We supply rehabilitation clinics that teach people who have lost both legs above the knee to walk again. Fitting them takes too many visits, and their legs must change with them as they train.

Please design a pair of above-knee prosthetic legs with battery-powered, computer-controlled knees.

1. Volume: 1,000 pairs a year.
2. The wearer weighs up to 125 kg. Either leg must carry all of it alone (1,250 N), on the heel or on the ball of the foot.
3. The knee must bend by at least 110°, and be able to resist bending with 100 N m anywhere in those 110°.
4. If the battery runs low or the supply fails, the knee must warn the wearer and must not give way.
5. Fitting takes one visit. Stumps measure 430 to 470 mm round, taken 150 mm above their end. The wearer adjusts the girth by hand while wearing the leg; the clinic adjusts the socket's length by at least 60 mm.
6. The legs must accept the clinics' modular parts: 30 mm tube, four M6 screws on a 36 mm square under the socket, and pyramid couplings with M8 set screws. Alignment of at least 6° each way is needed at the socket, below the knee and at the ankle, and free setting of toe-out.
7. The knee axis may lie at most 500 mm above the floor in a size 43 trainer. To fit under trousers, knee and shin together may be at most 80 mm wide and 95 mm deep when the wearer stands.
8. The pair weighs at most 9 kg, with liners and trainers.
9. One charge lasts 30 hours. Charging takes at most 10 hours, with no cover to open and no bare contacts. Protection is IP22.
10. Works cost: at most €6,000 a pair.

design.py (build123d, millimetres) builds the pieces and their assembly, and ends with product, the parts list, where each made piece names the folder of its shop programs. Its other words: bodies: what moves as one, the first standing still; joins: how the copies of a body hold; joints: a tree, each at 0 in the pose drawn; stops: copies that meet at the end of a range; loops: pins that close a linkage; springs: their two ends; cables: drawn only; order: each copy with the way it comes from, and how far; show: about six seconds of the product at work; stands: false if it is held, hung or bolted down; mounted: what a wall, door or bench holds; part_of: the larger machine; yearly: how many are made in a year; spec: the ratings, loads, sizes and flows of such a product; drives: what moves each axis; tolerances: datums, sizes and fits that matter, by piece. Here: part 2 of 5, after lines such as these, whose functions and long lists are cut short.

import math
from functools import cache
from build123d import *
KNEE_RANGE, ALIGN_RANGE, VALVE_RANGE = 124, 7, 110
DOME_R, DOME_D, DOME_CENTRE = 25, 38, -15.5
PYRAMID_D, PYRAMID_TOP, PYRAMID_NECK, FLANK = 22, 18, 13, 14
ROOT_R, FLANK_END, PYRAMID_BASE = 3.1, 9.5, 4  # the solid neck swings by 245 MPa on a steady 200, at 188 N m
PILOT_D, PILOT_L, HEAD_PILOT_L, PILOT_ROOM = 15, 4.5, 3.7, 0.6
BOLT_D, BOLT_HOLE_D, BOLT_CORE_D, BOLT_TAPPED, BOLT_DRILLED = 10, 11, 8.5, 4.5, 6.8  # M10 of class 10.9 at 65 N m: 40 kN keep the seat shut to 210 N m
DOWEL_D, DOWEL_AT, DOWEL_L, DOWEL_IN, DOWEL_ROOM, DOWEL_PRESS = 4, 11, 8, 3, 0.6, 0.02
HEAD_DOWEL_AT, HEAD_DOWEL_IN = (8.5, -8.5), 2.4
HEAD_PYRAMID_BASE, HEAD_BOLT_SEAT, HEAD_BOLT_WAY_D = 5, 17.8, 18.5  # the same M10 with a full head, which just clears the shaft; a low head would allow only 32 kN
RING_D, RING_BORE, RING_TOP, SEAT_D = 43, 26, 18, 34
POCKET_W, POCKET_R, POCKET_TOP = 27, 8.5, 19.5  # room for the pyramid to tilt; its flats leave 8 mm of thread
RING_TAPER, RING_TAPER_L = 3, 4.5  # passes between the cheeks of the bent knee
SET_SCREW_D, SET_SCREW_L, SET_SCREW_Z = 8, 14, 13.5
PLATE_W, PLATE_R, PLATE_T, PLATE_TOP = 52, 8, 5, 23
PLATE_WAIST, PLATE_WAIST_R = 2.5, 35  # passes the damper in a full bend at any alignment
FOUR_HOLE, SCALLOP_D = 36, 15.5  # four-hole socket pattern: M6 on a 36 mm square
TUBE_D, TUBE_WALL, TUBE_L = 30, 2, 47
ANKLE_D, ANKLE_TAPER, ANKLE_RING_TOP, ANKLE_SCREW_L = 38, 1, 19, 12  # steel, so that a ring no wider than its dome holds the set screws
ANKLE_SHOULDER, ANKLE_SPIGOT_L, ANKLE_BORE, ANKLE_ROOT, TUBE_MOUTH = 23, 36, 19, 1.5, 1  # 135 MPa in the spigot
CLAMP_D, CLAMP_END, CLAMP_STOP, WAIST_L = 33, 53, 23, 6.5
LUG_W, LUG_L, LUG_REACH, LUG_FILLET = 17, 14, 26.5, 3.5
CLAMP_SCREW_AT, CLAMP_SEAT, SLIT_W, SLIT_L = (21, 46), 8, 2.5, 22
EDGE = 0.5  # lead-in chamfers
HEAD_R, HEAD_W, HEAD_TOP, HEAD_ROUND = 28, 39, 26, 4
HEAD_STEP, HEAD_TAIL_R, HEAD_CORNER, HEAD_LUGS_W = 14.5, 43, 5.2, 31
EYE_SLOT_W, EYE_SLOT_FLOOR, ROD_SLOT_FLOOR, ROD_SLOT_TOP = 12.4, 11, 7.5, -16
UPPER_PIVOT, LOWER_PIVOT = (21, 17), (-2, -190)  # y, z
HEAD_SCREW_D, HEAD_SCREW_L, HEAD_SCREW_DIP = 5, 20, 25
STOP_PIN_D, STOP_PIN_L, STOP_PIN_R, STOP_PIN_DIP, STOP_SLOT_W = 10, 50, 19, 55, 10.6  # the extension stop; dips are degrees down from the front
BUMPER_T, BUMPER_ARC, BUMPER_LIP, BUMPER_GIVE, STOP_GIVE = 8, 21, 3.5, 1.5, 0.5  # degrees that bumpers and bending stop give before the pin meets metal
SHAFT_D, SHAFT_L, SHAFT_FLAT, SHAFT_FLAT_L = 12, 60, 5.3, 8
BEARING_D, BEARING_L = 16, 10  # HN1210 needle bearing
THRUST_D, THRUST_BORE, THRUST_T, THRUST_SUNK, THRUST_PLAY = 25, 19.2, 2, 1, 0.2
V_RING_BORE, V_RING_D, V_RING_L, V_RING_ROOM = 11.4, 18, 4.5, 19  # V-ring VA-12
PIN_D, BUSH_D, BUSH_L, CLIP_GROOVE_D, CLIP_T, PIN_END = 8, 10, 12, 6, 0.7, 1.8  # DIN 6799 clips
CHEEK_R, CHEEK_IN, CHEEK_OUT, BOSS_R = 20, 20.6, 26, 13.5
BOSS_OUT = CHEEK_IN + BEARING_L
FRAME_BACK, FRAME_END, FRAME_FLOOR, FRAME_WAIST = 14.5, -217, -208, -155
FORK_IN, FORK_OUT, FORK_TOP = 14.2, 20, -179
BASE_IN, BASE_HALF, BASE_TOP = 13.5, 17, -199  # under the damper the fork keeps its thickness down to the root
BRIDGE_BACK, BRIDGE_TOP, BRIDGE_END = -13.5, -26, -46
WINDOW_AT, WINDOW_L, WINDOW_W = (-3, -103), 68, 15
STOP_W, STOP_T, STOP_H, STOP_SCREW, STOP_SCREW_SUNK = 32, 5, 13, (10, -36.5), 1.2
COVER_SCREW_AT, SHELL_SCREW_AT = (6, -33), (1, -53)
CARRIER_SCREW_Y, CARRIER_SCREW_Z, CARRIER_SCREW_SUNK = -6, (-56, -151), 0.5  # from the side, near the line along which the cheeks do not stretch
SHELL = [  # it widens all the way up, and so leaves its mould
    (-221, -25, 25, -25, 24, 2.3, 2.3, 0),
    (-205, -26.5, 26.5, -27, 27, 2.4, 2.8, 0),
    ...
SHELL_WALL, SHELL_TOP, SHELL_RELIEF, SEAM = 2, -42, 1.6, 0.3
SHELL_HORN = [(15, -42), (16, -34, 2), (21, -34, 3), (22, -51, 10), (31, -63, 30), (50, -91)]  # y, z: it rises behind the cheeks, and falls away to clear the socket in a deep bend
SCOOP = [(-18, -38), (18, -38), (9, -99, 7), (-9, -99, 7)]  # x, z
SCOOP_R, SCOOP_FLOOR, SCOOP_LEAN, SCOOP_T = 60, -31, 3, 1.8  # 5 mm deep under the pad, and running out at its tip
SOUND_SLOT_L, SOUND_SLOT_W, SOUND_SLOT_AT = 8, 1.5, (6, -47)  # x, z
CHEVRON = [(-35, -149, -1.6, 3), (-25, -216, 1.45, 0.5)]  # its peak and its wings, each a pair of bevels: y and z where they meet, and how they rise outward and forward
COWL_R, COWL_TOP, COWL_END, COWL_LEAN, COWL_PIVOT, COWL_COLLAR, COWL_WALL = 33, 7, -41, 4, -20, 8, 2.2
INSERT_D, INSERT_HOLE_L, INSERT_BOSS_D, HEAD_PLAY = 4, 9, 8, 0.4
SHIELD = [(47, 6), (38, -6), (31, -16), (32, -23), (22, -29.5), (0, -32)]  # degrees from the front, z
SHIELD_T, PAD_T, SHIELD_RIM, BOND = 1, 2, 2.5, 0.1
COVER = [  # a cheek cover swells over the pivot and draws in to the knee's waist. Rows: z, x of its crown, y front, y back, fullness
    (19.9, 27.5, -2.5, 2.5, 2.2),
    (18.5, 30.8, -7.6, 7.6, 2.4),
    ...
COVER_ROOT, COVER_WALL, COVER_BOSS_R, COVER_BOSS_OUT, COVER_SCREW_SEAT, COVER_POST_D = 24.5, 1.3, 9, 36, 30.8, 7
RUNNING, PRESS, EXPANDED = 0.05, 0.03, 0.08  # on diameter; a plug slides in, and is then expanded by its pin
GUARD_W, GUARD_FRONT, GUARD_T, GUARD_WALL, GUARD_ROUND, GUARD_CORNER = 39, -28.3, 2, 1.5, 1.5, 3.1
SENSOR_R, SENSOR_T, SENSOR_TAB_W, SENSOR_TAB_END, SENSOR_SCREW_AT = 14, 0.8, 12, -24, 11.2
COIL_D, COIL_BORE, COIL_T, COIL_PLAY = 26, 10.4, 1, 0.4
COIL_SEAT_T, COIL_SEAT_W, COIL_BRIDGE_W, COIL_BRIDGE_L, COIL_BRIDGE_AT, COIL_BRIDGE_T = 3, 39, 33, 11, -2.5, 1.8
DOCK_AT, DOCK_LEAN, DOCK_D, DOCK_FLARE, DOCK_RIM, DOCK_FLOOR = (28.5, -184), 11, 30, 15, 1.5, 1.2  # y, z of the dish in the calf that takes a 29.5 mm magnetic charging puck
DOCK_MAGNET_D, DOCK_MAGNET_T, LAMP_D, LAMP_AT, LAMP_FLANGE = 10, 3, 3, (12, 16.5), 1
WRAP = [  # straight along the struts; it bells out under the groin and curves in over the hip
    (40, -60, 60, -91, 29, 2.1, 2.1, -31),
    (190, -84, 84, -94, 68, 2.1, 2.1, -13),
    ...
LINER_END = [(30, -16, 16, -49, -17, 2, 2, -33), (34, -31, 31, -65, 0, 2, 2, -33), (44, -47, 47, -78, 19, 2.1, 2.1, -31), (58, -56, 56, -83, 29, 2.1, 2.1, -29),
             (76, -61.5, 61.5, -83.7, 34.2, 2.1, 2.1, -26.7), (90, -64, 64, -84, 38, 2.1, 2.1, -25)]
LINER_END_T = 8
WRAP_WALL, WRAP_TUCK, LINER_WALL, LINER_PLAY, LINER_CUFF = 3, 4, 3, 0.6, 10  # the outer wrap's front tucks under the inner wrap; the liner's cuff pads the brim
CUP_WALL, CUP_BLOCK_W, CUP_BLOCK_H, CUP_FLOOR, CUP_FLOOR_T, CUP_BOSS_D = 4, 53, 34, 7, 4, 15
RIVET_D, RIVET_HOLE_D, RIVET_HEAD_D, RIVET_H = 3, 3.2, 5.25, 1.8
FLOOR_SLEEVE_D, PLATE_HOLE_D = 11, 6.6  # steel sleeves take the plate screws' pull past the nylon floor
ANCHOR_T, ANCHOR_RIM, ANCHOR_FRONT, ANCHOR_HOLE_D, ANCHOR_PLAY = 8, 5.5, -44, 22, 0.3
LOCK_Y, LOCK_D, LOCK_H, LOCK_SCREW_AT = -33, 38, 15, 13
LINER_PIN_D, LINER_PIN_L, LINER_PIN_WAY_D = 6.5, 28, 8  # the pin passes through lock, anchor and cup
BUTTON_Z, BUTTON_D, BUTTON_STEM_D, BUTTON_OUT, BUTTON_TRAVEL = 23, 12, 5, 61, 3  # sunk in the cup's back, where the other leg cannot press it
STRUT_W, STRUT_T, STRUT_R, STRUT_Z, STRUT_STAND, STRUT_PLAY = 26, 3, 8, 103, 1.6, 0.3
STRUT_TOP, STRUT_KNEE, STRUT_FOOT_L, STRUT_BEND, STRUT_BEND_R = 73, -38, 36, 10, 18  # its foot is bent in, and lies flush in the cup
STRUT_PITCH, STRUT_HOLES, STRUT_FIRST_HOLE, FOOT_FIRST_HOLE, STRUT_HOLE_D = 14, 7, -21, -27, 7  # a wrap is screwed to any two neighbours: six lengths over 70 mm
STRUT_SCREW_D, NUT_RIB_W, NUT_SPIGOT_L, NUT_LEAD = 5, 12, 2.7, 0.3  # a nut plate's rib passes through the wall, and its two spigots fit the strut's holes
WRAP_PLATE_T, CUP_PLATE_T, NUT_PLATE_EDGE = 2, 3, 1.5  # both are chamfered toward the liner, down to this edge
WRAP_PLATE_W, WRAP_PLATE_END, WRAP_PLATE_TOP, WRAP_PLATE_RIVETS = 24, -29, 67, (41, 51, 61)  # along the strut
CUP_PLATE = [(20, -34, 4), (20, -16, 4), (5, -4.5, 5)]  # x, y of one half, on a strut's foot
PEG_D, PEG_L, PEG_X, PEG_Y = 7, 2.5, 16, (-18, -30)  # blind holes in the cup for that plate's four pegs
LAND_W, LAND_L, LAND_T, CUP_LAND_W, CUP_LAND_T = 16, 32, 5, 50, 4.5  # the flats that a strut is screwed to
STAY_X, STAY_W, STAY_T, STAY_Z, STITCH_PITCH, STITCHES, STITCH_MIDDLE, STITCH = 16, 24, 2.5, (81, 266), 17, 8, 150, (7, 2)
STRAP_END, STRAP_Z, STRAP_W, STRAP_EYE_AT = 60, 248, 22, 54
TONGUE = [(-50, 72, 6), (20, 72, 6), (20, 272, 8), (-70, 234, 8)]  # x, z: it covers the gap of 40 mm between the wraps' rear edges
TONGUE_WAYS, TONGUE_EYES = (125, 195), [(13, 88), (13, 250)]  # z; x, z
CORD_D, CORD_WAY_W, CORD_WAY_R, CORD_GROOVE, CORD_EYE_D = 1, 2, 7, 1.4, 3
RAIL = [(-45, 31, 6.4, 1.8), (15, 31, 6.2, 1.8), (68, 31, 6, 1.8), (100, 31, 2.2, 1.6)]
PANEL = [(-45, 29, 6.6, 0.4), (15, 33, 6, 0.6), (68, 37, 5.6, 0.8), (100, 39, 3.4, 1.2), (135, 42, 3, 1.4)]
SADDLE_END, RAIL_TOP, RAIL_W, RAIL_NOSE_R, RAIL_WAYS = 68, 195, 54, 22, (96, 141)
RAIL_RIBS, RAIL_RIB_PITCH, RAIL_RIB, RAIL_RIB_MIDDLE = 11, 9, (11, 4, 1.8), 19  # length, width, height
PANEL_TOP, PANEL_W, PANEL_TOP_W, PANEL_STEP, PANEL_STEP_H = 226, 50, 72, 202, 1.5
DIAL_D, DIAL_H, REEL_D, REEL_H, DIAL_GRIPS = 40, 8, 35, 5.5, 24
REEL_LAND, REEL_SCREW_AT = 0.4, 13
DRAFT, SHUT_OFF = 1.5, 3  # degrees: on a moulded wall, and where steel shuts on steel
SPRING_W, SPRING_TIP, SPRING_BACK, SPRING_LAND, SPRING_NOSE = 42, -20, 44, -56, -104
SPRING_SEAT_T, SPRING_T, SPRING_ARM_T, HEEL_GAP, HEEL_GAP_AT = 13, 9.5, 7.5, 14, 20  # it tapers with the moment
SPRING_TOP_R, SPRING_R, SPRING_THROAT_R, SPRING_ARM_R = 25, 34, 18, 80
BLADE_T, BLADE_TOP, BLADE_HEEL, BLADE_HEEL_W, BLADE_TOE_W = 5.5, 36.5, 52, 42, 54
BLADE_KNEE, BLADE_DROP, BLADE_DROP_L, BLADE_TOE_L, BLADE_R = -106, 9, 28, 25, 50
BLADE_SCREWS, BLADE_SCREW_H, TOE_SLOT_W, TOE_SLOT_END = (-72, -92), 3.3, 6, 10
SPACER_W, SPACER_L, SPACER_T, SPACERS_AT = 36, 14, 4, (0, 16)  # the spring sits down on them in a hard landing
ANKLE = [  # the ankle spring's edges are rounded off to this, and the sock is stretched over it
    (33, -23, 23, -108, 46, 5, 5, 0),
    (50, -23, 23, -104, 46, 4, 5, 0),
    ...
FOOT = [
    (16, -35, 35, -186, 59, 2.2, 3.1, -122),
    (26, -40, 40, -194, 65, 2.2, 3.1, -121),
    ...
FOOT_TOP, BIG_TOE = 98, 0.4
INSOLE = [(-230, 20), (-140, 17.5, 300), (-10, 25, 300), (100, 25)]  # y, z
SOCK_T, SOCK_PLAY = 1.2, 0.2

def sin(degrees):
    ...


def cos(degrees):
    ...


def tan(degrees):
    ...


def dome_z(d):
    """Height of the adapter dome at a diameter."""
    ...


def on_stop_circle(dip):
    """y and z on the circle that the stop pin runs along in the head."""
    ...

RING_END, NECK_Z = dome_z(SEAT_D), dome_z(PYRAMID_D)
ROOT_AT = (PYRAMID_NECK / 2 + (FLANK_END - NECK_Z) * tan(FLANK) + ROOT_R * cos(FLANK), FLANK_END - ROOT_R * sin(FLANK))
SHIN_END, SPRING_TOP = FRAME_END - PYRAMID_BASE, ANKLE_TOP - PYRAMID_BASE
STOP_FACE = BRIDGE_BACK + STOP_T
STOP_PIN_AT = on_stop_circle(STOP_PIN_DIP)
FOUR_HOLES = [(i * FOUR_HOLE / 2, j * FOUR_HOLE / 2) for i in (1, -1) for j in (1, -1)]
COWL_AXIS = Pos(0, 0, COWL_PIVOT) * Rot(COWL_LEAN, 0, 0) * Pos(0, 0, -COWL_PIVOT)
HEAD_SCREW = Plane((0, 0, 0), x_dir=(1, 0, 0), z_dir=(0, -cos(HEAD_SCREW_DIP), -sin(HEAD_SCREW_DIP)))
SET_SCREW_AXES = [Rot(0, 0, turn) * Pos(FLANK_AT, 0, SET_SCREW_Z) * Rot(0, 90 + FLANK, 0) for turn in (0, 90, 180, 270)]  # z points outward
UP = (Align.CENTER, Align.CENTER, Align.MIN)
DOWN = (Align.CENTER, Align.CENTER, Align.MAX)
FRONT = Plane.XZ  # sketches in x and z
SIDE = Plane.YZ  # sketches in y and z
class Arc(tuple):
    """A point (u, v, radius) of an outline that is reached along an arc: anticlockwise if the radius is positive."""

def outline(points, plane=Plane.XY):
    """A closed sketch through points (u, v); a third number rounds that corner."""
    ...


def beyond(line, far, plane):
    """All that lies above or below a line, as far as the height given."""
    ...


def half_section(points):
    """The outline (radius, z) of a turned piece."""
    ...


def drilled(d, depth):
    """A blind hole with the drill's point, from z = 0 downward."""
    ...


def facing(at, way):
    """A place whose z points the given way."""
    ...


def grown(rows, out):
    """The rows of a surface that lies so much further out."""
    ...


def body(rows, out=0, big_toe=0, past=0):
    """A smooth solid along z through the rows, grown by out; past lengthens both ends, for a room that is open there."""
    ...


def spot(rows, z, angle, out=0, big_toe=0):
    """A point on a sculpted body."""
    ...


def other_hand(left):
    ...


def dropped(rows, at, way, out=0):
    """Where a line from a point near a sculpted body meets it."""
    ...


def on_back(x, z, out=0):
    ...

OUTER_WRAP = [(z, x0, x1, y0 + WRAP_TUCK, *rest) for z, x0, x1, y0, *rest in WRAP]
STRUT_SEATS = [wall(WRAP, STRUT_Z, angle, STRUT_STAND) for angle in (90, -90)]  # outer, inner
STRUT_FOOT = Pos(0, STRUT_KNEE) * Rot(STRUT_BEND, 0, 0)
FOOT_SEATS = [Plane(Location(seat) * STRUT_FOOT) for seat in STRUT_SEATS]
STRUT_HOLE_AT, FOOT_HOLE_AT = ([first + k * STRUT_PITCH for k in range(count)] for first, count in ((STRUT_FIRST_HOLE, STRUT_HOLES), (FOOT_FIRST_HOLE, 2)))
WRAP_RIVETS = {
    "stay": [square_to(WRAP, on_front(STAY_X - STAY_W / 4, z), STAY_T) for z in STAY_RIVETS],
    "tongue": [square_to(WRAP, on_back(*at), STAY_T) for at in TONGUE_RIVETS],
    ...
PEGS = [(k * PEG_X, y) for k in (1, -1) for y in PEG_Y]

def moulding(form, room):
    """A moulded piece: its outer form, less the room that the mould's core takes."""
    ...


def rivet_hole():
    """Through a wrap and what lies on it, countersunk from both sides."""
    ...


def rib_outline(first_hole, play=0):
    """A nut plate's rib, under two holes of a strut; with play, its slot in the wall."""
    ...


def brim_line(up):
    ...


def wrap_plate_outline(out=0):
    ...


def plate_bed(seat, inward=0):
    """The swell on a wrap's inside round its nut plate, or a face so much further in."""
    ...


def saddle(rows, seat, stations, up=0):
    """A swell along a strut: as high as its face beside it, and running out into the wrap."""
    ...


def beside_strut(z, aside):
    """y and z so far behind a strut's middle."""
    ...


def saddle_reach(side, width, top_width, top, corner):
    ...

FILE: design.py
def strut_channel(seat):
    """A strut slides in it, and the wrap's flat comes up through its floor."""
    with BuildPart() as channel:
        with BuildSketch(seat):
            RectangleRounded(STRUT_W + STRUT_PLAY, 2 * (STRUT_TOP + STRUT_PLAY), STRUT_R)
        extrude(amount=8, taper=-12)
        with BuildSketch(seat):
            with Locations((0, STRUT_FIRST_HOLE + STRUT_PITCH / 2)):
                SlotOverall(LAND_L + 4 * STRUT_STAND, LAND_W + 4 * STRUT_STAND, rotation=90)
        extrude(amount=-LAND_T - 1, taper=12)
    return channel.part


def cord_ways(rows, places):
    """A wrap with the curved ways on it that turn a cord back under a rail or a tongue."""
    with BuildPart() as ways:
        with Locations(*places):
            add(tube(2 * CORD_WAY_R - CORD_WAY_W, 2 * CORD_WAY_R + CORD_WAY_W, 20).moved(Pos(0, 0, -10)))
        add(body(rows, CORD_GROOVE), mode=Mode.INTERSECT)
        add(body(rows, BOND))
    return ways.part


def rail_way(z, side):
    """The middle of a way in the rail's front (-1) or rear (1) edge; x points into the rail."""
    return Plane(dropped(OUTER_WRAP, (spot(WRAP, z, 90).X, *beside_strut(z, side * RAIL_W / 2)), (1, 0, 0)), x_dir=(0, -side, 0), z_dir=(1, 0, 0))


def tongue_way(z):
    return Plane(on_back(TONGUE[1][0], z), x_dir=(-1, 0, 0), z_dir=(0, 1, 0))


def rail_form():
    seat, (length, width, high) = STRUT_SEATS[0], RAIL_RIB
    with BuildPart() as ribs:
        with BuildSketch(seat.offset(-8)):
            with Locations((0, RAIL_RIB_MIDDLE)):
                with GridLocations(STRUT_W + length + 3, RAIL_RIB_PITCH, 2, RAIL_RIBS):
                    RectangleRounded(length, width, 1.2)
        extrude(amount=18, dir=(1, 0, 0))
        add(saddle(OUTER_WRAP, seat, RAIL, high), mode=Mode.INTERSECT)
    with BuildPart() as form:
        add(saddle(OUTER_WRAP, seat, RAIL))
        add(saddle_reach(1, RAIL_W, RAIL_W, RAIL_TOP, RAIL_NOSE_R), mode=Mode.INTERSECT)
        add(ribs.part)
        add(strut_channel(seat), mode=Mode.SUBTRACT)
        with Locations(*WRAP_RIVETS["rail"]):
            add(rivet_hole(), mode=Mode.SUBTRACT)
    return form.part


def rail_room():
    return cord_ways(OUTER_WRAP, [rail_way(z, side) for z in RAIL_WAYS for side in (1, -1)])


@cache
def make_left_rail():
    """The ribbed guide of the outer strut and of the cords."""
    return moulding(rail_form(), rail_room())


def make_right_rail():
    return other_hand(make_left_rail())


def panel_form():
    seat = STRUT_SEATS[1]
    with BuildPart() as step:
        add(saddle(WRAP, seat, [(y, half + 1, *rest) for y, half, *rest in PANEL], PANEL_STEP_H))
        split(bisect_by=Plane.XY.offset(PANEL_STEP))
    with BuildPart() as form:
        add(saddle(WRAP, seat, PANEL))
        add(step.part)
        add(saddle_reach(-1, PANEL_W, PANEL_TOP_W, PANEL_TOP, STRUT_R), mode=Mode.INTERSECT)
        add(strut_channel(seat), mode=Mode.SUBTRACT)
        with Locations(*WRAP_RIVETS["panel"]):
            add(rivet_hole(), mode=Mode.SUBTRACT)
    return form.part


@cache
def make_left_panel():
    """The guide of the inner strut."""
    return moulding(panel_form(), body(WRAP, BOND))


def make_right_panel():
    return other_hand(make_left_panel())


def stay_form():
    (end, top), inner, outer, low, high = STAY_Z, STAY_X - STAY_W / 2, STAY_X + STAY_W / 2, STRAP_Z - STRAP_W / 2, STRAP_Z + STRAP_W / 2
    with BuildPart() as form:
        with BuildSketch(FRONT.offset(40)):
            add(outline([(inner, end, 2), (outer, end, 2), (outer, low, 3), (STRAP_END, low, 5), (STRAP_END, high, 5), (outer, high, 3), (outer, top, 2), (inner, top, 2)]))
            with Locations((STAY_X, STITCH_MIDDLE)):  # slots for the cord
                with GridLocations(STAY_W / 2, STITCH_PITCH, 2, STITCHES):
                    SlotOverall(*STITCH, rotation=90, mode=Mode.SUBTRACT)
            with Locations((STRAP_EYE_AT, STRAP_Z)):  # the upper cord is knotted here
                Circle(CORD_EYE_D / 2, mode=Mode.SUBTRACT)
        extrude(amount=70)
        add(body(WRAP, STAY_T), mode=Mode.INTERSECT)
        with Locations(*WRAP_RIVETS["stay"]):
            add(rivet_hole(), mode=Mode.SUBTRACT)
    return form.part


@cache
def make_left_stay():
    """It is riveted to the inner wrap's edge, and slides over the outer wrap."""
    return moulding(stay_form(), body(WRAP, BOND))


def make_right_stay():
    return other_hand(make_left_stay())


def tongue_form():
    with BuildPart() as form:
        extrude(outline([(x - 2 * STAY_T if x < 0 else x, *rest) for x, *rest in TONGUE], FRONT.offset(-10)), 90, dir=(0, 1, 0), taper=DRAFT / 2)
        with Locations(*[facing((x, 0, z), (0, 1, 0)) for x, z in TONGUE_EYES]):
            Hole(CORD_EYE_D / 2)
        add(body(WRAP, STAY_T), mode=Mode.INTERSECT)
    return form.part


def tongue_room():
    low, high = on_back(*TONGUE[0][:2]), on_back(*TONGUE[-1][:2])
    with BuildPart() as room:
        add(cord_ways(WRAP, [tongue_way(z) for z in TONGUE_WAYS]))
        with Locations(facing(low, (high - low).cross(Vector(-1, 1, 0)))):  # its riveted edge stands square to the wrap
            Box(600, 600, 100, align=UP)
    return room.part


@cache
def make_left_tongue():
    with BuildPart() as tongue:  # riveted to the inner wrap like the stay
        add(moulding(tongue_form(), tongue_room()))
        with Locations(*WRAP_RIVETS["tongue"]):
            add(rivet_hole(), mode=Mode.SUBTRACT)
    return tongue.part


def make_right_tongue():
    return other_hand(make_left_tongue())


def make_strut():
    def face(up):
        """Along its underside or its face, from the top to the end of the foot."""
        end = (STRUT_FOOT * Pos(0, -STRUT_FOOT_L, up)).position
        return [(STRUT_TOP, up), (STRUT_KNEE - up * tan(STRUT_BEND / 2), up, STRUT_BEND_R + up), (end.Y, end.Z)]

    with BuildPart() as strut:
        extrude(outline([*face(STRUT_T), *face(0)[::-1]], SIDE), STRUT_W / 2, both=True)
        fillet(strut.edges().filter_by(GeomType.LINE).filter_by(lambda e: abs(e.length - STRUT_T) < 0.01), STRUT_R)
        with Locations(*[Pos(0, y) for y in STRUT_HOLE_AT], *[STRUT_FOOT * Pos(0, y) for y in FOOT_HOLE_AT]):
            Hole(STRUT_HOLE_D / 2)
    return strut.part


NUT_SPIGOT_D = STRUT_HOLE_D - RUNNING


def nut_plate(edge, thickness, land_t, first_hole):
    """It lies inside a wall, and its rib comes up to the strut at z = 0."""
    with BuildPart() as plate:
        extrude(edge.moved(Pos(0, 0, -land_t)), thickness, dir=(0, 0, -1))
        chamfer(plate.edges().group_by(Axis.Z)[0], thickness - NUT_PLATE_EDGE)
        extrude(rib_outline(first_hole), -land_t)
        with Locations((0, first_hole), (0, first_hole + STRUT_PITCH)):
            Cylinder(NUT_SPIGOT_D / 2, NUT_SPIGOT_L, align=UP)
            chamfer(plate.edges().group_by(Axis.Z)[-1], NUT_LEAD)
            Hole(STRUT_SCREW_D / 2)
    return plate.part


def make_wrap_nut_plate():
    with BuildPart() as plate:
        add(nut_plate(wrap_plate_outline(), WRAP_PLATE_T, LAND_T, STRUT_FIRST_HOLE))
        with Locations(*[facing((0, y, -LAND_T - WRAP_PLATE_T), (0, 0, -1)) for y in WRAP_PLATE_RIVETS]):
            CounterSinkHole(RIVET_HOLE_D / 2, RIVET_HEAD_D / 2, counter_sink_angle=90)
    return plate.part


def cup_plate_outline():
    return outline([*CUP_PLATE, *[(-x, *rest) for x, *rest in reversed(CUP_PLATE)]])


def make_cup_nut_plate():
    with BuildPart() as plate:
        add(nut_plate(cup_plate_outline(), CUP_PLATE_T, CUP_LAND_T, FOOT_FIRST_HOLE))
        with Locations(*[(*at, -CUP_LAND_T) for at in PEGS]):
            Cylinder(PEG_D / 2 - BOND, PEG_L - BOND, align=UP)
    return plate.part


def liner_body(rows, inward, past=0):
    """The soft liner lies flat over the nut plates."""
    with BuildPart() as part:
        add(body(rows, past=past))
        for strut, foot in zip(STRUT_SEATS, FOOT_SEATS):
            add(plate_bed(strut, inward), mode=Mode.SUBTRACT)
            split(bisect_by=foot.offset(-CUP_LAND_T - CUP_PLATE_T - inward), keep=Keep.BOTTOM)
    return part.part


@cache
def make_left_liner():
    rows = LINER_END + grown(OUTER_WRAP, -WRAP_WALL - LINER_PLAY)[1:]
    room = [(z + LINER_END_T, *rest) for z, *rest in LINER_END[:2]] + grown(rows, -LINER_WALL)[3:]
    with BuildPart() as liner:
        add(liner_body(rows, LINER_PLAY))
        add(liner_body(room, LINER_PLAY + LINER_WALL, past=0.1), mode=Mode.SUBTRACT)
        extrude(beyond(brim_line(LINER_CUFF), 400, FRONT), 130, both=True, mode=Mode.SUBTRACT)
        with Locations((0, LOCK_Y, LINER_END[0][0])):  # locking pin
            Cylinder(LINER_PIN_D / 2, LINER_PIN_L, align=DOWN)
    return liner.part


def make_right_liner():
    return other_hand(make_left_liner())


def make_pin_lock():
    with BuildPart() as lock:
        Cylinder(LOCK_D / 2, LOCK_H, align=UP)
        chamfer(lock.edges().sort_by(Axis.Z)[-1], 2)
        with Locations((0, 0, LOCK_H)):
            CounterSinkHole(LINER_PIN_D / 2 + 0.05, 7)
        with Locations((LOCK_SCREW_AT, 0), (-LOCK_SCREW_AT, 0)):
            Cylinder(2, 9, align=UP, mode=Mode.SUBTRACT)
        with Locations(facing((0, LOCK_D / 2, BUTTON_Z - CUP_FLOOR - ANCHOR_T), (0, 1, 0))):
            Cylinder((BUTTON_STEM_D + RUNNING) / 2, 11 + BUTTON_TRAVEL, align=DOWN, mode=Mode.SUBTRACT)
    return lock.part


def make_lock_button():
    with BuildPart() as button:
        Cylinder(BUTTON_D / 2, 4, align=DOWN)
        fillet(button.edges().sort_by(Axis.Z)[-1], 1.5)
        Cylinder(BUTTON_STEM_D / 2, BUTTON_OUT - LOCK_D / 2 + 11, align=DOWN)
    return button.part


def make_reel():
    with BuildPart() as reel:
        Cylinder(REEL_D / 2, REEL_H, align=UP)
        with Locations((0, REEL_SCREW_AT), (0, -REEL_SCREW_AT)):
            Hole(1.5)
        Cylinder(8, REEL_H + 4, align=UP)
        with Locations((0, 0, REEL_H + 2.5)):
            Cylinder(10, 1.5, align=UP)
    return reel.part


def make_dial():
    r, under, top = DIAL_D / 2, REEL_H + 0.2, REEL_H + DIAL_H
    with BuildPart() as dial:
        revolve(half_section([(8.05, under), (r, under), (r, top, 2), (r - 5, top), (r - 5.5, top + 0.6), Arc((0, top + 2, 76)), (0, REEL_H + 4.1),
                              (10.1, REEL_H + 4.1), (10.1, REEL_H + 2.4), (8.05, REEL_H + 2.4)]), Axis.Z)
        with PolarLocations(r + 0.6, DIAL_GRIPS):
            Cylinder(1.4, top + 2, align=UP, mode=Mode.SUBTRACT)
    return dial.part


# ---------------------------------------------------------------- adapters and pylon
PYRAMID_CROWN = [(DOME_D / 2, dome_z(DOME_D)), Arc((PYRAMID_D / 2, NECK_Z, DOME_R)), (PYRAMID_D / 2, PYRAMID_TOP - EDGE), (PYRAMID_D / 2 - EDGE, PYRAMID_TOP)]
RING_SEAT = [(RING_BORE / 2, dome_z(RING_BORE)), Arc((SEAT_D / 2, RING_END, -DOME_R)), (RING_D / 2 - RING_TAPER, RING_END), (RING_D / 2, RING_END + RING_TAPER_L)]


def pilot(seat, length):
    """The outline of a pyramid's pilot under its seat, with its lead-in."""
    r = (PILOT_D - PRESS) / 2
    return [(r - EDGE, seat - length), (r, seat - length + EDGE), (r, seat)]


def pilot_seat():
    with BuildPart() as seat:
        add(drilled(PILOT_D, PILOT_L + PILOT_ROOM))
        Cone(PILOT_D / 2, PILOT_D / 2 + EDGE, EDGE, align=DOWN)
    return seat.part


def flank_outline():
    """What the cutter takes from one side of a pyramid: down the flank and round its root."""
    x, z = ROOT_AT
    with BuildSketch() as cut:
        SlotCenterPoint((x + PYRAMID_TOP * sin(FLANK), z + PYRAMID_TOP * cos(FLANK)), ROOT_AT, 2 * ROOT_R)
    return cut.sketch


def pyramid(seat, pilot_l, dowel_at, dowel_in):
    """The bolt's thread ends below the neck."""
    end = seat - pilot_l
    with BuildPart() as part:
        revolve(half_section([(0, end), *pilot(seat, pilot_l), (DOME_D / 2, seat), *PYRAMID_CROWN, (0, PYRAMID_TOP)]), Axis.Z)
        for turn in (0, 90, 180, 270):
            extrude(FRONT.rotated((0, 0, turn)) * flank_outline(), DOME_D, both=True, mode=Mode.SUBTRACT)
        with Locations(facing((0, 0, end), (0, 0, -1))):
            add(drilled(BOLT_CORE_D, BOLT_DRILLED - end), mode=Mode.SUBTRACT)
            Hole(BOLT_D / 2, BOLT_TAPPED - end)
        with Locations(facing((*dowel_at, seat), (0, 0, -1))):
            add(drilled(DOWEL_D - DOWEL_PRESS, dowel_in + DOWEL_ROOM), mode=Mode.SUBTRACT)
    return part.part


def make_pyramid():
    return pyramid(-PYRAMID_BASE, PILOT_L, (0, -DOWEL_AT), DOWEL_IN)


def make_head_pyramid():
    return pyramid(-HEAD_PYRAMID_BASE, HEAD_PILOT_L, HEAD_DOWEL_AT, HEAD_DOWEL_IN)


def set_screw_holes():
    with BuildPart() as holes:
        with Locations(*SET_SCREW_AXES):
            Cylinder(SET_SCREW_D / 2, 17, align=UP)
    return holes.part


def pocket_outline():
    with BuildSketch() as pocket:
        RectangleRounded(POCKET_W, POCKET_W, POCKET_R)
    return pocket.sketch


def plate_outline():
    with BuildSketch() as plate:
        RectangleRounded(PLATE_W, PLATE_W, PLATE_R)
        with PolarLocations(PLATE_W / 2 - PLATE_WAIST + PLATE_WAIST_R, 4):
            Circle(PLATE_WAIST_R, mode=Mode.SUBTRACT)
    return plate.sketch


def make_socket_adapter():
    under = PLATE_TOP - PLATE_T
    with BuildPart() as adapter:
        extrude(plate_outline().moved(Pos(0, 0, under)), PLATE_T)
        with Locations((0, 0, PLATE_TOP)):
            Hole(RING_BORE / 2)
        revolve(half_section([*RING_SEAT, (RING_D / 2, under), (RING_BORE / 2, under)]), Axis.Z)
        with Locations(*[facing((x, y, under), (0, 0, -1)) for x, y in FOUR_HOLES]):
            Cylinder(SCALLOP_D / 2, PLATE_TOP, align=UP, mode=Mode.SUBTRACT)
            CounterSinkHole(PLATE_HOLE_D / 2, 6.75, counter_sink_angle=90)
        extrude(pocket_outline(), PLATE_TOP, mode=Mode.SUBTRACT)
        add(set_screw_holes(), mode=Mode.SUBTRACT)
    return adapter.part


def lug_outline():
    with BuildSketch() as lug:
        Circle(CLAMP_D / 2)
        Rectangle(LUG_W, LUG_REACH, align=(Align.CENTER, Align.MIN))
        fillet(lug.vertices().group_by(Axis.Y)[-1], 2)
        fillet(lug.vertices().filter_by(lambda v: abs(abs(v.X) - LUG_W / 2) < 0.01 and v.Y < CLAMP_D / 2), LUG_FILLET)
    return lug.sketch

def make_tube_clamp():
    seat = (TUBE_D + RUNNING) / 2
    with BuildPart() as clamp:
        extrude(lug_outline().moved(Pos(0, 0, CLAMP_END - LUG_L)), LUG_L)
        with Locations((0, 0, CLAMP_END)):
            CounterSinkHole(seat, seat + EDGE, counter_sink_angle=90)
        revolve(half_section([*RING_SEAT, (RING_D / 2, RING_TOP), (CLAMP_D / 2, RING_TOP + WAIST_L), (CLAMP_D / 2, CLAMP_END - LUG_L), (seat, CLAMP_END - LUG_L),
                              (seat, CLAMP_STOP), (RING_BORE / 2, CLAMP_STOP)]), Axis.Z)
        extrude(pocket_outline(), POCKET_TOP, mode=Mode.SUBTRACT)
        add(set_screw_holes(), mode=Mode.SUBTRACT)
        with BuildSketch(FRONT):
            with Locations((0, CLAMP_END)):
                SlotOverall(2 * SLIT_L, SLIT_W, rotation=90)
        extrude(amount=-LUG_REACH, mode=Mode.SUBTRACT)
        with Locations(facing((CLAMP_SEAT, *CLAMP_SCREW_AT), (1, 0, 0))):
            Cylinder(5, CLAMP_D, align=UP, mode=Mode.SUBTRACT)
            Cylinder(2.75, CLAMP_SEAT, align=DOWN, mode=Mode.SUBTRACT)
            Cylinder(2.5, CLAMP_D, align=DOWN, mode=Mode.SUBTRACT)
    return clamp.part


ANKLE_SPIGOT_D = TUBE_D - 2 * TUBE_WALL - 2 * RUNNING
ANKLE_RIM = [(ANKLE_D / 2 - ANKLE_TAPER, RING_END), (ANKLE_D / 2, RING_END + ANKLE_TAPER)]


def make_ankle_adapter():
    spigot, end = ANKLE_SPIGOT_D / 2, ANKLE_SHOULDER + ANKLE_SPIGOT_L
    with BuildPart() as adapter:
        revolve(half_section([*RING_SEAT[:2], *ANKLE_RIM, (ANKLE_D / 2, ANKLE_RING_TOP), (TUBE_D / 2, ANKLE_SHOULDER), (spigot, ANKLE_SHOULDER, ANKLE_ROOT), (spigot, end - EDGE), (spigot - EDGE, end),
                              (ANKLE_BORE / 2, end), (ANKLE_BORE / 2, POCKET_TOP), (RING_BORE / 2, POCKET_TOP)]), Axis.Z)
        extrude(pocket_outline(), POCKET_TOP, mode=Mode.SUBTRACT)
        add(set_screw_holes(), mode=Mode.SUBTRACT)
    return adapter.part


def make_pylon():
    with BuildPart() as pylon:
        Cylinder(TUBE_D / 2, TUBE_L, align=UP)
        chamfer(pylon.edges().filter_by(GeomType.CIRCLE), EDGE)
        with Locations(facing((0, 0, 0), (0, 0, -1))):  # its mouth clears the root of the spigot
            CounterSinkHole(TUBE_D / 2 - TUBE_WALL, TUBE_D / 2 - TUBE_WALL + TUBE_MOUTH, counter_sink_angle=90)
    return pylon.part


# ---------------------------------------------------------------- knee head and frame
def head_outline():
    """From the side: the barrel, the seat for the pyramid, and behind them the lugs, whose lower face meets the bending stop."""
    def on_stop_face(r):
        along = math.sqrt(r**2 - STOP_FACE**2)
        return STOP_FACE * cos(KNEE_RANGE) + along * sin(KNEE_RANGE), STOP_FACE * sin(KNEE_RANGE) - along * cos(KNEE_RANGE)

    brow, nape = -DOME_D / 2, math.sqrt(HEAD_TAIL_R**2 - HEAD_TOP**2)
    with BuildSketch(SIDE) as head:
        Circle(HEAD_R)
        add(outline([(brow, HEAD_TOP), (brow, 0), on_stop_face(HEAD_R / 2), on_stop_face(HEAD_TAIL_R), Arc((nape, HEAD_TOP, HEAD_TAIL_R))]))
        with Locations((0, HEAD_TOP)):
            Rectangle(2 * HEAD_R, HEAD_R, align=(Align.CENTER, Align.MIN), mode=Mode.SUBTRACT)
        for corner, r in (((brow, math.sqrt(HEAD_R**2 - brow**2)), HEAD_CORNER), (on_stop_face(HEAD_R), HEAD_CORNER), (on_stop_face(HEAD_TAIL_R), 1), ((nape, HEAD_TOP), 7)):
            fillet(head.vertices().sort_by_distance((*corner, 0))[0], r)
    return head.sketch


SLOT_SLACK = math.degrees((STOP_SLOT_W - STOP_PIN_D) / 2 / STOP_PIN_R)
STOP_SLOT = (STOP_PIN_DIP - BUMPER_GIVE + SLOT_SLACK, STOP_PIN_DIP + KNEE_RANGE + STOP_GIVE - SLOT_SLACK)
BUMPER_ROOM = (STOP_PIN_DIP - BUMPER_ARC, STOP_PIN_DIP)


def arc_slot(start, end, width=STOP_SLOT_W):
    """A slot about the knee's axis from one dip to another, in y and z."""
    with BuildSketch() as slot:
        SlotArc(Edge.make_three_point_arc(*[on_stop_circle(dip) for dip in (start, (start + end) / 2, end)]), width)
    return slot.sketch


def bumper_outline():
    """It fills its room as far as the pin of the straight knee."""
    with BuildSketch() as bumper:
        add(arc_slot(*BUMPER_ROOM, STOP_SLOT_W - BOND))
        with Locations(Pos(*STOP_PIN_AT) * Rot(0, 0, STOP_PIN_DIP)):
            Circle(STOP_PIN_D / 2, mode=Mode.SUBTRACT)
            with Locations((0, BUMPER_LIP)):
                Rectangle(2 * STOP_SLOT_W, STOP_SLOT_W, align=(Align.CENTER, Align.MAX), mode=Mode.SUBTRACT)
    return bumper.sketch


def make_extension_bumper():
    with BuildPart() as bumper:
        extrude(bumper_outline(), BUMPER_T)
    return bumper.part


V_RING_SUNK = V_RING_L - (CHEEK_IN - HEAD_W / 2)


def make_knee_head():
    """The straight knee rests on the frame's stop pin, first by two bumpers and then by the end of the slot: 7 kN with the wearer on the ball of one foot."""
    with BuildPart() as barrel:
        Cylinder(HEAD_R, HEAD_W, rotation=(0, 90, 0))
        fillet(barrel.edges().filter_by(GeomType.CIRCLE), HEAD_ROUND)
        with Locations((0, HEAD_STEP, HEAD_TOP)):
            Box(2 * HEAD_W, 3 * HEAD_R, 3 * HEAD_R, align=(Align.CENTER, Align.MAX, Align.MAX), mode=Mode.INTERSECT)
    with BuildPart() as head:
        extrude(head_outline(), HEAD_LUGS_W / 2, both=True)
        add(barrel.part)
        extrude(SIDE * arc_slot(*STOP_SLOT), HEAD_W, both=True, mode=Mode.SUBTRACT)
        for floor, top in ((EYE_SLOT_FLOOR, HEAD_TOP), (ROD_SLOT_FLOOR, ROD_SLOT_TOP)):
            with Locations((0, floor, top)):
                Box(EYE_SLOT_W, HEAD_TAIL_R, 3 * HEAD_R, align=(Align.CENTER, Align.MIN, Align.MAX), mode=Mode.SUBTRACT)
        for k in (1, -1):
            extrude(SIDE.offset(k * HEAD_W / 2) * arc_slot(*BUMPER_ROOM), BUMPER_T, dir=(-k, 0, 0), mode=Mode.SUBTRACT)
            with Locations(facing((k * HEAD_W / 2, 0, 0), (k, 0, 0))):
                Hole((THRUST_D + THRUST_PLAY) / 2, THRUST_SUNK)
                Hole(V_RING_ROOM / 2, V_RING_SUNK)
            with Locations(facing((k * (HEAD_W / 2 - V_RING_SUNK), 0, 0), (k, 0, 0))):
                CounterSinkHole(SHAFT_D / 2, SHAFT_D / 2 + EDGE, counter_sink_angle=90)
            with Locations(facing((k * HEAD_LUGS_W / 2, *UPPER_PIVOT), (k, 0, 0))):
                CounterSinkHole(PIN_D / 2, PIN_D / 2 + EDGE, counter_sink_angle=90)
        with Locations((0, 0, HEAD_TOP)):
            CounterSinkHole(PILOT_D / 2, PILOT_D / 2 + EDGE, HEAD_PILOT_L + PILOT_ROOM, counter_sink_angle=90)
            Hole(BOLT_HOLE_D / 2)
            with Locations(HEAD_DOWEL_AT):
                add(drilled(DOWEL_D, DOWEL_L - HEAD_DOWEL_IN + DOWEL_ROOM), mode=Mode.SUBTRACT)
        with Locations((0, 0, HEAD_BOLT_SEAT)):  # the pyramid's bolt goes in from below; the shaft then lies under its head and keeps it from backing out
            Cylinder(HEAD_BOLT_WAY_D / 2, 2 * HEAD_R, align=DOWN, mode=Mode.SUBTRACT)
        with Locations(HEAD_SCREW):
            Cylinder(HEAD_SCREW_D / 2, HEAD_R + 1, align=UP, mode=Mode.SUBTRACT)
    return head.part


def cheek_outline(end=None):
    """The frame from the side; with an end, only so far down."""
    turn = 10  # where the rear edge leaves the round top
    neck = -CHEEK_R * sin(turn) - (CHEEK_R * cos(turn) - FRAME_BACK) / tan(turn)
    top = [(FRAME_BACK, neck, 40), (CHEEK_R * cos(turn), -CHEEK_R * sin(turn)), Arc((0, CHEEK_R, CHEEK_R)), Arc((-CHEEK_R, 0, CHEEK_R))]
    if end:
        return outline([*top, (-CHEEK_R, end), (FRAME_BACK, end)], SIDE)
    return outline([*top, (-CHEEK_R, FRAME_WAIST, 40), (-FRAME_BACK, FORK_TOP - 10, 40), (-FRAME_BACK, FRAME_END), (FRAME_BACK, FRAME_END)], SIDE)


def fork_outline():
    """The frame from behind."""
    right = [(BASE_HALF, FRAME_END), (FORK_OUT, BASE_TOP, 20), (FORK_OUT, FORK_TOP + 1, 20), (CHEEK_OUT, FRAME_WAIST, 20), (CHEEK_OUT, CHEEK_R + 5)]
    return outline([*right, *[(-x, *rest) for x, *rest in reversed(right)]], FRONT)


def fork_room():
    right = [(BASE_IN, FRAME_FLOOR, 5.2), (FORK_IN, BASE_TOP, 20), (FORK_IN, FORK_TOP, 10), (CHEEK_IN, FRAME_WAIST - 4, 25), (CHEEK_IN, CHEEK_R + 20)]
    return outline([*right, *[(-x, *rest) for x, *rest in reversed(right)]], FRONT)


CARRIER_SCREWS = [facing((k * (CHEEK_OUT - CARRIER_SCREW_SUNK), CARRIER_SCREW_Y, z), (k, 0, 0)) for k in (1, -1) for z in CARRIER_SCREW_Z]


def make_frame():
    with BuildPart() as frame:
        extrude(cheek_outline(), CHEEK_OUT, both=True)
        extrude(fork_outline(), 2 * CHEEK_R, both=True, mode=Mode.INTERSECT)
        Cylinder(BOSS_R, 2 * BOSS_OUT, rotation=(0, 90, 0))
        extrude(fork_room(), 2 * CHEEK_R, both=True, mode=Mode.SUBTRACT)
        with Locations((0, BRIDGE_BACK, BRIDGE_TOP)):
            Box(2 * CHEEK_IN, CHEEK_R + BRIDGE_BACK, BRIDGE_TOP - BRIDGE_END, align=(Align.CENTER, Align.MAX, Align.MAX))
        for z, way in ((BRIDGE_TOP, 1), (BRIDGE_END, -1)):  # the cutter's radius in the corners
            for k in (1, -1):
                extrude(outline([(k * CHEEK_IN, z), (k * CHEEK_IN, z + way * 5.2), Arc((k * (CHEEK_IN - 5.2), z, -5.2 * k * way))], FRONT.offset(-BRIDGE_BACK)), CHEEK_R + BRIDGE_BACK, dir=(0, -1, 0))
        with BuildSketch(SIDE):
            with Locations(WINDOW_AT):
                SlotOverall(WINDOW_L, WINDOW_W, rotation=90)
        extrude(amount=BOSS_OUT, both=True, mode=Mode.SUBTRACT)
        for k in (1, -1):
            with Locations(facing((k * BOSS_OUT, 0, 0), (k, 0, 0))):
                CounterSinkHole((BEARING_D - PRESS) / 2, BEARING_D / 2 + EDGE, counter_sink_angle=90)
            with Locations(facing((k * FORK_OUT, *LOWER_PIVOT), (k, 0, 0))):
                CounterSinkHole(PIN_D / 2, PIN_D / 2 + EDGE, counter_sink_angle=90)
            with Locations(facing((k * STOP_SCREW[0], 0, STOP_SCREW[1]), (0, 1, 0))):
                Hole(1.7)
        with Locations(*[place * Pos(0, 0, CARRIER_SCREW_SUNK) for place in CARRIER_SCREWS]):
            CounterSinkHole(1.7, 3.4 + CARRIER_SCREW_SUNK, 2 * (CHEEK_OUT - CHEEK_IN), counter_sink_angle=90)
        with Locations(facing((0, *STOP_PIN_AT), (1, 0, 0))):
            Hole((STOP_PIN_D - DOWEL_PRESS) / 2)
        with Locations(*[facing((0, *at), (1, 0, 0)) for at in (COVER_SCREW_AT, SHELL_SCREW_AT)]):
            Hole(1.5)
        with Locations(*[facing((0, k * SENSOR_SCREW_AT, 0), (1, 0, 0)) for k in (1, -1)]):
            Cylinder(1, BOSS_OUT, align=UP, mode=Mode.SUBTRACT)
        with Locations(facing((0, 0, FRAME_END), (0, 0, -1))):
            add(pilot_seat(), mode=Mode.SUBTRACT)
        with Locations((0, 0, FRAME_END)):
            Cylinder(BOLT_HOLE_D / 2, FRAME_FLOOR - FRAME_END, align=UP, mode=Mode.SUBTRACT)
            with Locations((0, -DOWEL_AT)):
                Cylinder(DOWEL_D / 2, FRAME_FLOOR - FRAME_END, align=UP, mode=Mode.SUBTRACT)
    return frame.part


# ---------------------------------------------------------------- knee covers
SHELL_SIDE = spot(SHELL, SHELL_SCREW_AT[1] + 2, 90).X
SHELL_SCREWS = [facing((k * SHELL_SIDE, *SHELL_SCREW_AT), (k, 0, 0)) for k in (1, -1)]
DOCK = Plane((0, *DOCK_AT), x_dir=(-1, 0, 0), z_dir=(0, cos(DOCK_LEAN), -sin(DOCK_LEAN)))  # the floor of the charger's dish
COIL_BED = DOCK.offset(-DOCK_FLOOR - COIL_PLAY - COIL_T)
LAMP_SEAT = Location(COIL_BED) * Pos(*LAMP_AT, -COIL_SEAT_T - LAMP_FLANGE)
SCOOP_AXIS = Pos(0, SCOOP_FLOOR, SHELL_TOP) * Rot(-SCOOP_LEAN, 0, 0) * Pos(0, -SCOOP_R)
COVER_END = Plane((CHEEK_OUT, 0, SHELL_TOP + SEAM), z_dir=(-sin(SHUT_OFF), 0, cos(SHUT_OFF)))
INSERT_SEATS = [facing((k * STOP_SCREW[0], -CHEEK_R, STOP_SCREW[1]), (0, 1, 0)) for k in (1, -1)]


def chevron(inside=0):
    """What the shell's foot is set in by. Its inside follows, a wall's thickness further on."""
    with BuildPart() as step:
        for y, z, outward, forward in CHEVRON:
            middle = z + forward * y + inside * math.hypot(1, outward, forward)
            extrude(beyond([(-40, middle + 40 * outward), (0, middle), (40, middle + 40 * outward)], -340, FRONT), 40 * math.hypot(1, forward), dir=(0, -1, forward), both=True)
        add(body(SHELL, -SHELL_RELIEF - inside, past=0.3), mode=Mode.SUBTRACT)
    return step.part


def dock_dish():
    with BuildPart() as dish:
        with Locations(DOCK):
            Cone(DOCK_D / 2, DOCK_D / 2 + 45 * tan(DOCK_FLARE), 45, align=UP)
    return dish.part


def shin_shell_form():
    with BuildPart() as form:
        add(body(SHELL))
        add(chevron(), mode=Mode.SUBTRACT)
        add(dock_dish(), mode=Mode.SUBTRACT)
    return form.part


def shin_shell_room():
    low, high = (DOCK.from_local_coords((0, k * (DOCK_D / 2 + DOCK_RIM), -DOCK_FLOOR)) for k in (-1, 1))
    with BuildPart() as room:
        add(body(SHELL, -SHELL_WALL, past=0.1))
        add(chevron(SHELL_WALL), mode=Mode.SUBTRACT)
        behind_dish = [(low.Y - 30 * tan(DRAFT), low.Z - 30), (low.Y, low.Z), (high.Y, high.Z), (high.Y + 10, high.Z + 15), (high.Y + 10, low.Z - 30)]
        extrude(outline(behind_dish, SIDE), DOCK_D, both=True, mode=Mode.SUBTRACT)
        extrude(beyond([(-70, SHELL_TOP), *SHELL_HORN, (70, SHELL_HORN[-1][1])], 0, SIDE), 60, both=True)
        extrude(outline(SCOOP, FRONT), 70, dir=(0, -1, 0))
    return room.part


def make_shin_shell():
    with BuildPart() as shell:
        add(moulding(shin_shell_form(), shin_shell_room()))
        with Locations(*[place * Pos(0, 0, 1) for place in SHELL_SCREWS]):
            Hole(1.7, 2 * SHELL_WALL)
        with Locations(LAMP_SEAT):  # the lamp's window
            Cylinder(LAMP_D / 2, 12, align=UP, mode=Mode.SUBTRACT)
    return shell.part


def cowl_skin(inset):
    """The round that carries the shield, and the collar that leads from it to the shell's rim."""
    side, front, fullness = spot(SHELL, SHELL_TOP, 90).X, spot(SHELL, SHELL_TOP, 0).Y, SHELL[-1][5]
    neck = COWL_R - 3
    with BuildPart() as skin:
        with Locations(COWL_AXIS):
            Cylinder(COWL_R - inset, 2 * (2 - SHELL_TOP))
        add(body([(SHELL_TOP - 1, -side, side, front, -front, fullness, fullness, 0), (SHELL_TOP + 1.5, -side, side, front, -front, fullness, fullness, 0),
                  (SHELL_TOP + COWL_COLLAR + 2, -neck, neck, -neck, neck, 2, 2, 0)], -inset))
        split(bisect_by=Plane((0, -CHEEK_R, COWL_TOP - inset), z_dir=(0, -sin(DRAFT), cos(DRAFT))), keep=Keep.BOTTOM)
    return skin.part


def scoop(inside=0):
    """The hollow down the front of the shin, which starts with a bevel under the pad."""
    r, top = SCOOP_R + inside, COWL_COLLAR / 2 + inside
    with BuildPart() as hollow:
        revolve(half_section([(0, -100), (r, -100), (r, top), (r - COWL_COLLAR, top + COWL_COLLAR), (0, top + COWL_COLLAR)]), Axis.Z)
    return SCOOP_AXIS * hollow.part


def cowl_form():
    with BuildPart() as form:
        add(cowl_skin(0))
        split(bisect_by=Plane((0, -CHEEK_R, COWL_END), z_dir=(0, -sin(SHUT_OFF), cos(SHUT_OFF))))
        extrude(FRONT.offset(-GUARD_FRONT) * widened(outline(SCOOP), -SEAM / 2), 9, dir=(0, -1, 0), taper=DRAFT)  # its tongue fills the notch in the shell
        add(scoop(), mode=Mode.SUBTRACT)
        with BuildSketch(FRONT):
            with Locations(*[(k * SOUND_SLOT_AT[0], SOUND_SLOT_AT[1]) for k in (1, -1)]):
                SlotOverall(SOUND_SLOT_L, SOUND_SLOT_W)
        extrude(amount=50, mode=Mode.SUBTRACT)
    return form.part


def cowl_room():
    half, sweep, corner = (size + HEAD_PLAY for size in (HEAD_W / 2, HEAD_R, HEAD_ROUND))
    with BuildPart() as room:
        add(cowl_skin(COWL_WALL))
        for seat in INSERT_SEATS:
            with BuildSketch(Plane(seat).offset(1)):
                Circle(INSERT_BOSS_D / 2)
            extrude(amount=-15, taper=-DRAFT, mode=Mode.SUBTRACT)
        extrude(outline([(50, 40), (-CHEEK_R, 40), (-CHEEK_R, COWL_END), (-CHEEK_R - 40, COWL_END - 40 * tan(SHUT_OFF)), (-CHEEK_R - 40, -130), (50, -130)], SIDE), 50, both=True)
        add(scoop(SCOOP_T), mode=Mode.SUBTRACT)
        revolve(outline([(half + 1, 0), (half, sweep, corner), (-half, sweep, corner), (-half - 1, 0)]), Axis.X)  # for the head
        with Locations(*INSERT_SEATS):
            Cone(INSERT_D / 2 - BOND, INSERT_D / 2 + BOND, 2 * INSERT_HOLE_L)
    return room.part


def make_cowl():
    return moulding(cowl_form(), cowl_room())


def shield_edge(inset=0):
    """The knee plate's edge, degrees from the front and z, down one side and up the other."""
    step = math.degrees(inset / COWL_R)
    side = [(angle - step * min(angle / 30, 1), z + inset * max(1 - angle / 30, 0) ** 0.5) for angle, z in SHIELD]
    return [*side, *[(-angle, z) for angle, z in reversed(side[:-1])]]


def shield_curve(inset, out):
    """That edge as seen from the cowl's axis on a plane so far in front."""
    points = [(out * tan(angle), -out, z) for angle, z in shield_edge(inset)]
    return Edge.make_spline(points, parameters=list(range(len(points))))


def shield(inner, thickness, inset):
    """A sheet that is rolled round the cowl."""
    curves = [shield_curve(inset, out) for out in (12, 48)]
    with BuildPart() as sheet:
        loft([Face(Wire([curve, Edge.make_line(curve @ 1, curve @ 0)])) for curve in curves], ruled=True)
        Cylinder(inner + thickness, 100, mode=Mode.INTERSECT)
        Cylinder(inner, 100, mode=Mode.SUBTRACT)
    return sheet.part


def make_knee_plate():
    return shield(COWL_R + BOND, SHIELD_T, 0)


def make_knee_pad():
    return shield(COWL_R + SHIELD_T + 2 * BOND, PAD_T, SHIELD_RIM)


def sensor_outline(play=0):
    with BuildSketch() as board:
        Circle(SENSOR_R + play)
        Rectangle(SENSOR_TAB_W + 2 * play, play - SENSOR_TAB_END, align=(Align.CENTER, Align.MAX))
        fillet(board.vertices().filter_by(lambda v: v.Y < -1), 1.5)
    return board.sketch


def cover_skin(inset):
    less = 1 - inset / CHEEK_R
    return body([(min(z, z * less), 2 * COVER_ROOT - x + inset, x - inset, y0 * less, y1 * less, n, n, 0) for z, x, y0, y1, n in reversed(COVER)])


def cover_post(at):
    """The post round one of the cover's two screws, with a rib toward the other."""
    other = Vector(COVER_SCREW_AT) + Vector(SHELL_SCREW_AT) - Vector(at)
    with BuildSketch(SIDE.offset(COVER_ROOT)) as post:
        SlotCenterPoint(Vector(at) + (other - Vector(at)) * 0.3, at, COVER_WALL + SEAM)
        with Locations(at):
            Circle(COVER_POST_D / 2)
    return post.sketch


def cover_form():
    with BuildPart() as form:
        add(cover_skin(0))
        split(bisect_by=COVER_END)
        with BuildSketch(SIDE.offset(COVER_BOSS_OUT)):
            Circle(COVER_BOSS_R)
        extrude(amount=-2, taper=-45)
        extrude(cover_post(SHELL_SCREW_AT), SHELL_SIDE - SHELL_WALL - BOND - COVER_ROOT, taper=1)  # the shell's spacer
        with Locations(facing((COVER_SCREW_SEAT + 1, *COVER_SCREW_AT), (1, 0, 0))):
            CounterSinkHole(1.7, 3.4 + 1, counter_sink_angle=90)
        with Locations(SHELL_SCREWS[0]):
            Hole(1.7)
    return form.part


def cover_room():
    with BuildPart() as room:  # it holds the angle board, and is open below for its lead
        add(cover_skin(COVER_WALL))
        split(bisect_by=COVER_END)
        extrude(cover_post(COVER_SCREW_AT), 12, taper=-1, mode=Mode.SUBTRACT)
        with Locations(SIDE.offset(CHEEK_OUT)):
            Box(100, 200, 30, align=DOWN)
    return room.part


@cache
def make_sensor_cheek_cover():
    return moulding(cover_form(), cover_room())


def make_plain_cheek_cover():
    return other_hand(make_sensor_cheek_cover())


# ---------------------------------------------------------------- foot and trainer
def spring_outline():
    """The ankle spring from the side. Under 1250 N the foot gives 12 mm at the heel and 25 at the ball, with 500 MPa in the laminate."""
    inside, throat, rise = SPRING_BACK - SPRING_T, SPRING_TOP - SPRING_SEAT_T, HEEL_GAP / (HEEL_GAP_AT - SPRING_LAND)
    under, arm = BLADE_TOP + rise * (SPRING_BACK - SPRING_LAND), BLADE_TOP + SPRING_ARM_T
    return outline([(SPRING_TIP, SPRING_TOP, 1), (SPRING_TIP, throat, 2), (inside, throat, SPRING_THROAT_R), (inside, under + (1 - rise) * SPRING_T, SPRING_R - SPRING_T),
                    (SPRING_LAND, arm, SPRING_ARM_R), (SPRING_NOSE, arm, 3), (SPRING_NOSE, BLADE_TOP, 1), (SPRING_LAND, BLADE_TOP, SPRING_ARM_R),
                    (SPRING_BACK, under, SPRING_R), (SPRING_BACK, SPRING_TOP, SPRING_TOP_R)], SIDE)


def make_ankle_spring():
    with BuildPart() as spring:  # its seat is a metal block that is laminated in
        extrude(spring_outline(), SPRING_W / 2, both=True)
        add(body(ANKLE), mode=Mode.INTERSECT)
        with Locations((0, 0, SPRING_TOP)):
            Hole(BOLT_HOLE_D / 2, SPRING_SEAT_T + 1)  # the bolt is turned with a ring spanner in the spring's throat
            add(pilot_seat(), mode=Mode.SUBTRACT)
            with Locations((0, -DOWEL_AT)):
                Hole(DOWEL_D / 2, SPRING_SEAT_T + 1)
        with Locations(*[(0, y, BLADE_TOP) for y in BLADE_SCREWS]):
            Hole(3.3)
    return spring.part


BLADE_UNDER = BLADE_TOP - BLADE_T
BLADE_BALL = BLADE_KNEE - (2 * BLADE_R + BLADE_T) * sin(BLADE_DROP) - BLADE_DROP_L * cos(BLADE_DROP)
TOE_UNDER = BLADE_UNDER - (2 * BLADE_R + BLADE_T) * (1 - cos(BLADE_DROP)) - BLADE_DROP_L * sin(BLADE_DROP)
BLADE_TIP = BLADE_BALL - BLADE_TOE_L


def make_sole_blade():
    """Flat under heel and arch, then down to the ball and level again."""
    slope, normal = Vector(-cos(BLADE_DROP), -sin(BLADE_DROP)), Vector(-sin(BLADE_DROP), cos(BLADE_DROP))
    a = Vector(BLADE_KNEE, BLADE_UNDER - BLADE_R) + normal * BLADE_R
    b = a + slope * BLADE_DROP_L
    upper, toe_top = [a + normal * BLADE_T, b + normal * BLADE_T], TOE_UNDER + BLADE_T
    with BuildPart() as blade:
        extrude(outline([(BLADE_HEEL, BLADE_TOP), (BLADE_KNEE, BLADE_TOP), Arc((upper[0].X, upper[0].Y, BLADE_R + BLADE_T)), (upper[1].X, upper[1].Y), Arc((BLADE_BALL, toe_top, -BLADE_R)),
                         (BLADE_TIP, toe_top), (BLADE_TIP, TOE_UNDER), (BLADE_BALL, TOE_UNDER), Arc((b.X, b.Y, BLADE_R + BLADE_T)), (a.X, a.Y), Arc((BLADE_KNEE, BLADE_UNDER, -BLADE_R)),
                         (BLADE_HEEL, BLADE_UNDER)], SIDE), BLADE_TOE_W, both=True)
        extrude(blade_outline(BLADE_TIP), 2 * BLADE_TOP, mode=Mode.INTERSECT)
        with BuildSketch(Plane((0, b.X, b.Y), x_dir=(1, 0, 0), z_dir=(0, normal.X, normal.Y))):  # split toe
            with Locations((0, TOE_SLOT_END - BLADE_TOE_W)):
                SlotOverall(2 * BLADE_TOE_W, TOE_SLOT_W, rotation=90)
        extrude(amount=20, both=True, mode=Mode.SUBTRACT)
        with Locations(*[(0, y, BLADE_TOP) for y in BLADE_SCREWS]):
            Hole(3.3)
    return blade.part


def blade_outline(tip, heel=BLADE_HEEL_W / 2, corner=16):
    toe = BLADE_TOE_W / 2
    right = [(heel, BLADE_HEEL, corner), (heel, SPRING_BACK / 2, 60), (toe, SPRING_LAND + 30, 60), (toe, tip, 26)]
    return outline([*reversed(right), *[(-x, *rest) for x, *rest in right]])


def spacer_outline():
    with BuildSketch() as spacer:
        RectangleRounded(SPACER_W, SPACER_L, 3)
    return spacer.sketch


def make_overload_spacer():
    with BuildPart() as spacer:
        extrude(spacer_outline(), SPACER_T)
    return spacer.part


def widened(sketch, out):
    with BuildSketch() as wider:
        add(sketch)
        offset(amount=out)
    return wider.sketch


@cache
def round_the_springs(out, past=0):
    """The room that spring and blade work in, so much larger."""
    heads = BLADE_UNDER - BLADE_SCREW_H
    low = outline([(BLADE_TIP, TOE_UNDER), (BLADE_BALL + 6, TOE_UNDER), (BLADE_SCREWS[0] + 6, heads), (SPRING_LAND + 6, BLADE_UNDER), (BLADE_HEEL, BLADE_UNDER), (BLADE_HEEL, BLADE_TOP),
                   (BLADE_KNEE - 6, BLADE_TOP), (BLADE_TIP, TOE_UNDER + BLADE_T)])
    with BuildPart() as room:
        extrude(SIDE * widened(low, out), BLADE_TOE_W, both=True)
        extrude(widened(blade_outline(BLADE_TIP, SPRING_W / 2 + 2.5, 14), out), 2 * BLADE_TOP, dir=(0, 0, 1), mode=Mode.INTERSECT)
        add(body(ANKLE, out, past=past))
    return room.part


def foot_last():
    """The core that the foot shell is moulded on."""
    return round_the_springs(SOCK_PLAY + SOCK_T + BOND)


@cache
def foot_form():
    with BuildPart() as form:
        add(body(FOOT, big_toe=BIG_TOE))
        extrude(beyond(INSOLE, 0, SIDE), 80, both=True, mode=Mode.SUBTRACT)
        split(bisect_by=Plane.XY.offset(FOOT_TOP), keep=Keep.BOTTOM)
    return form.part


@cache
def make_left_foot_shell():
    with BuildPart() as shell:  # a hollow cover that is stretched over the sock, and pulled off to inspect the springs
        add(foot_form())
        add(foot_last(), mode=Mode.SUBTRACT)
    return shell.part


def make_right_foot_shell():
    return other_hand(make_left_foot_shell())
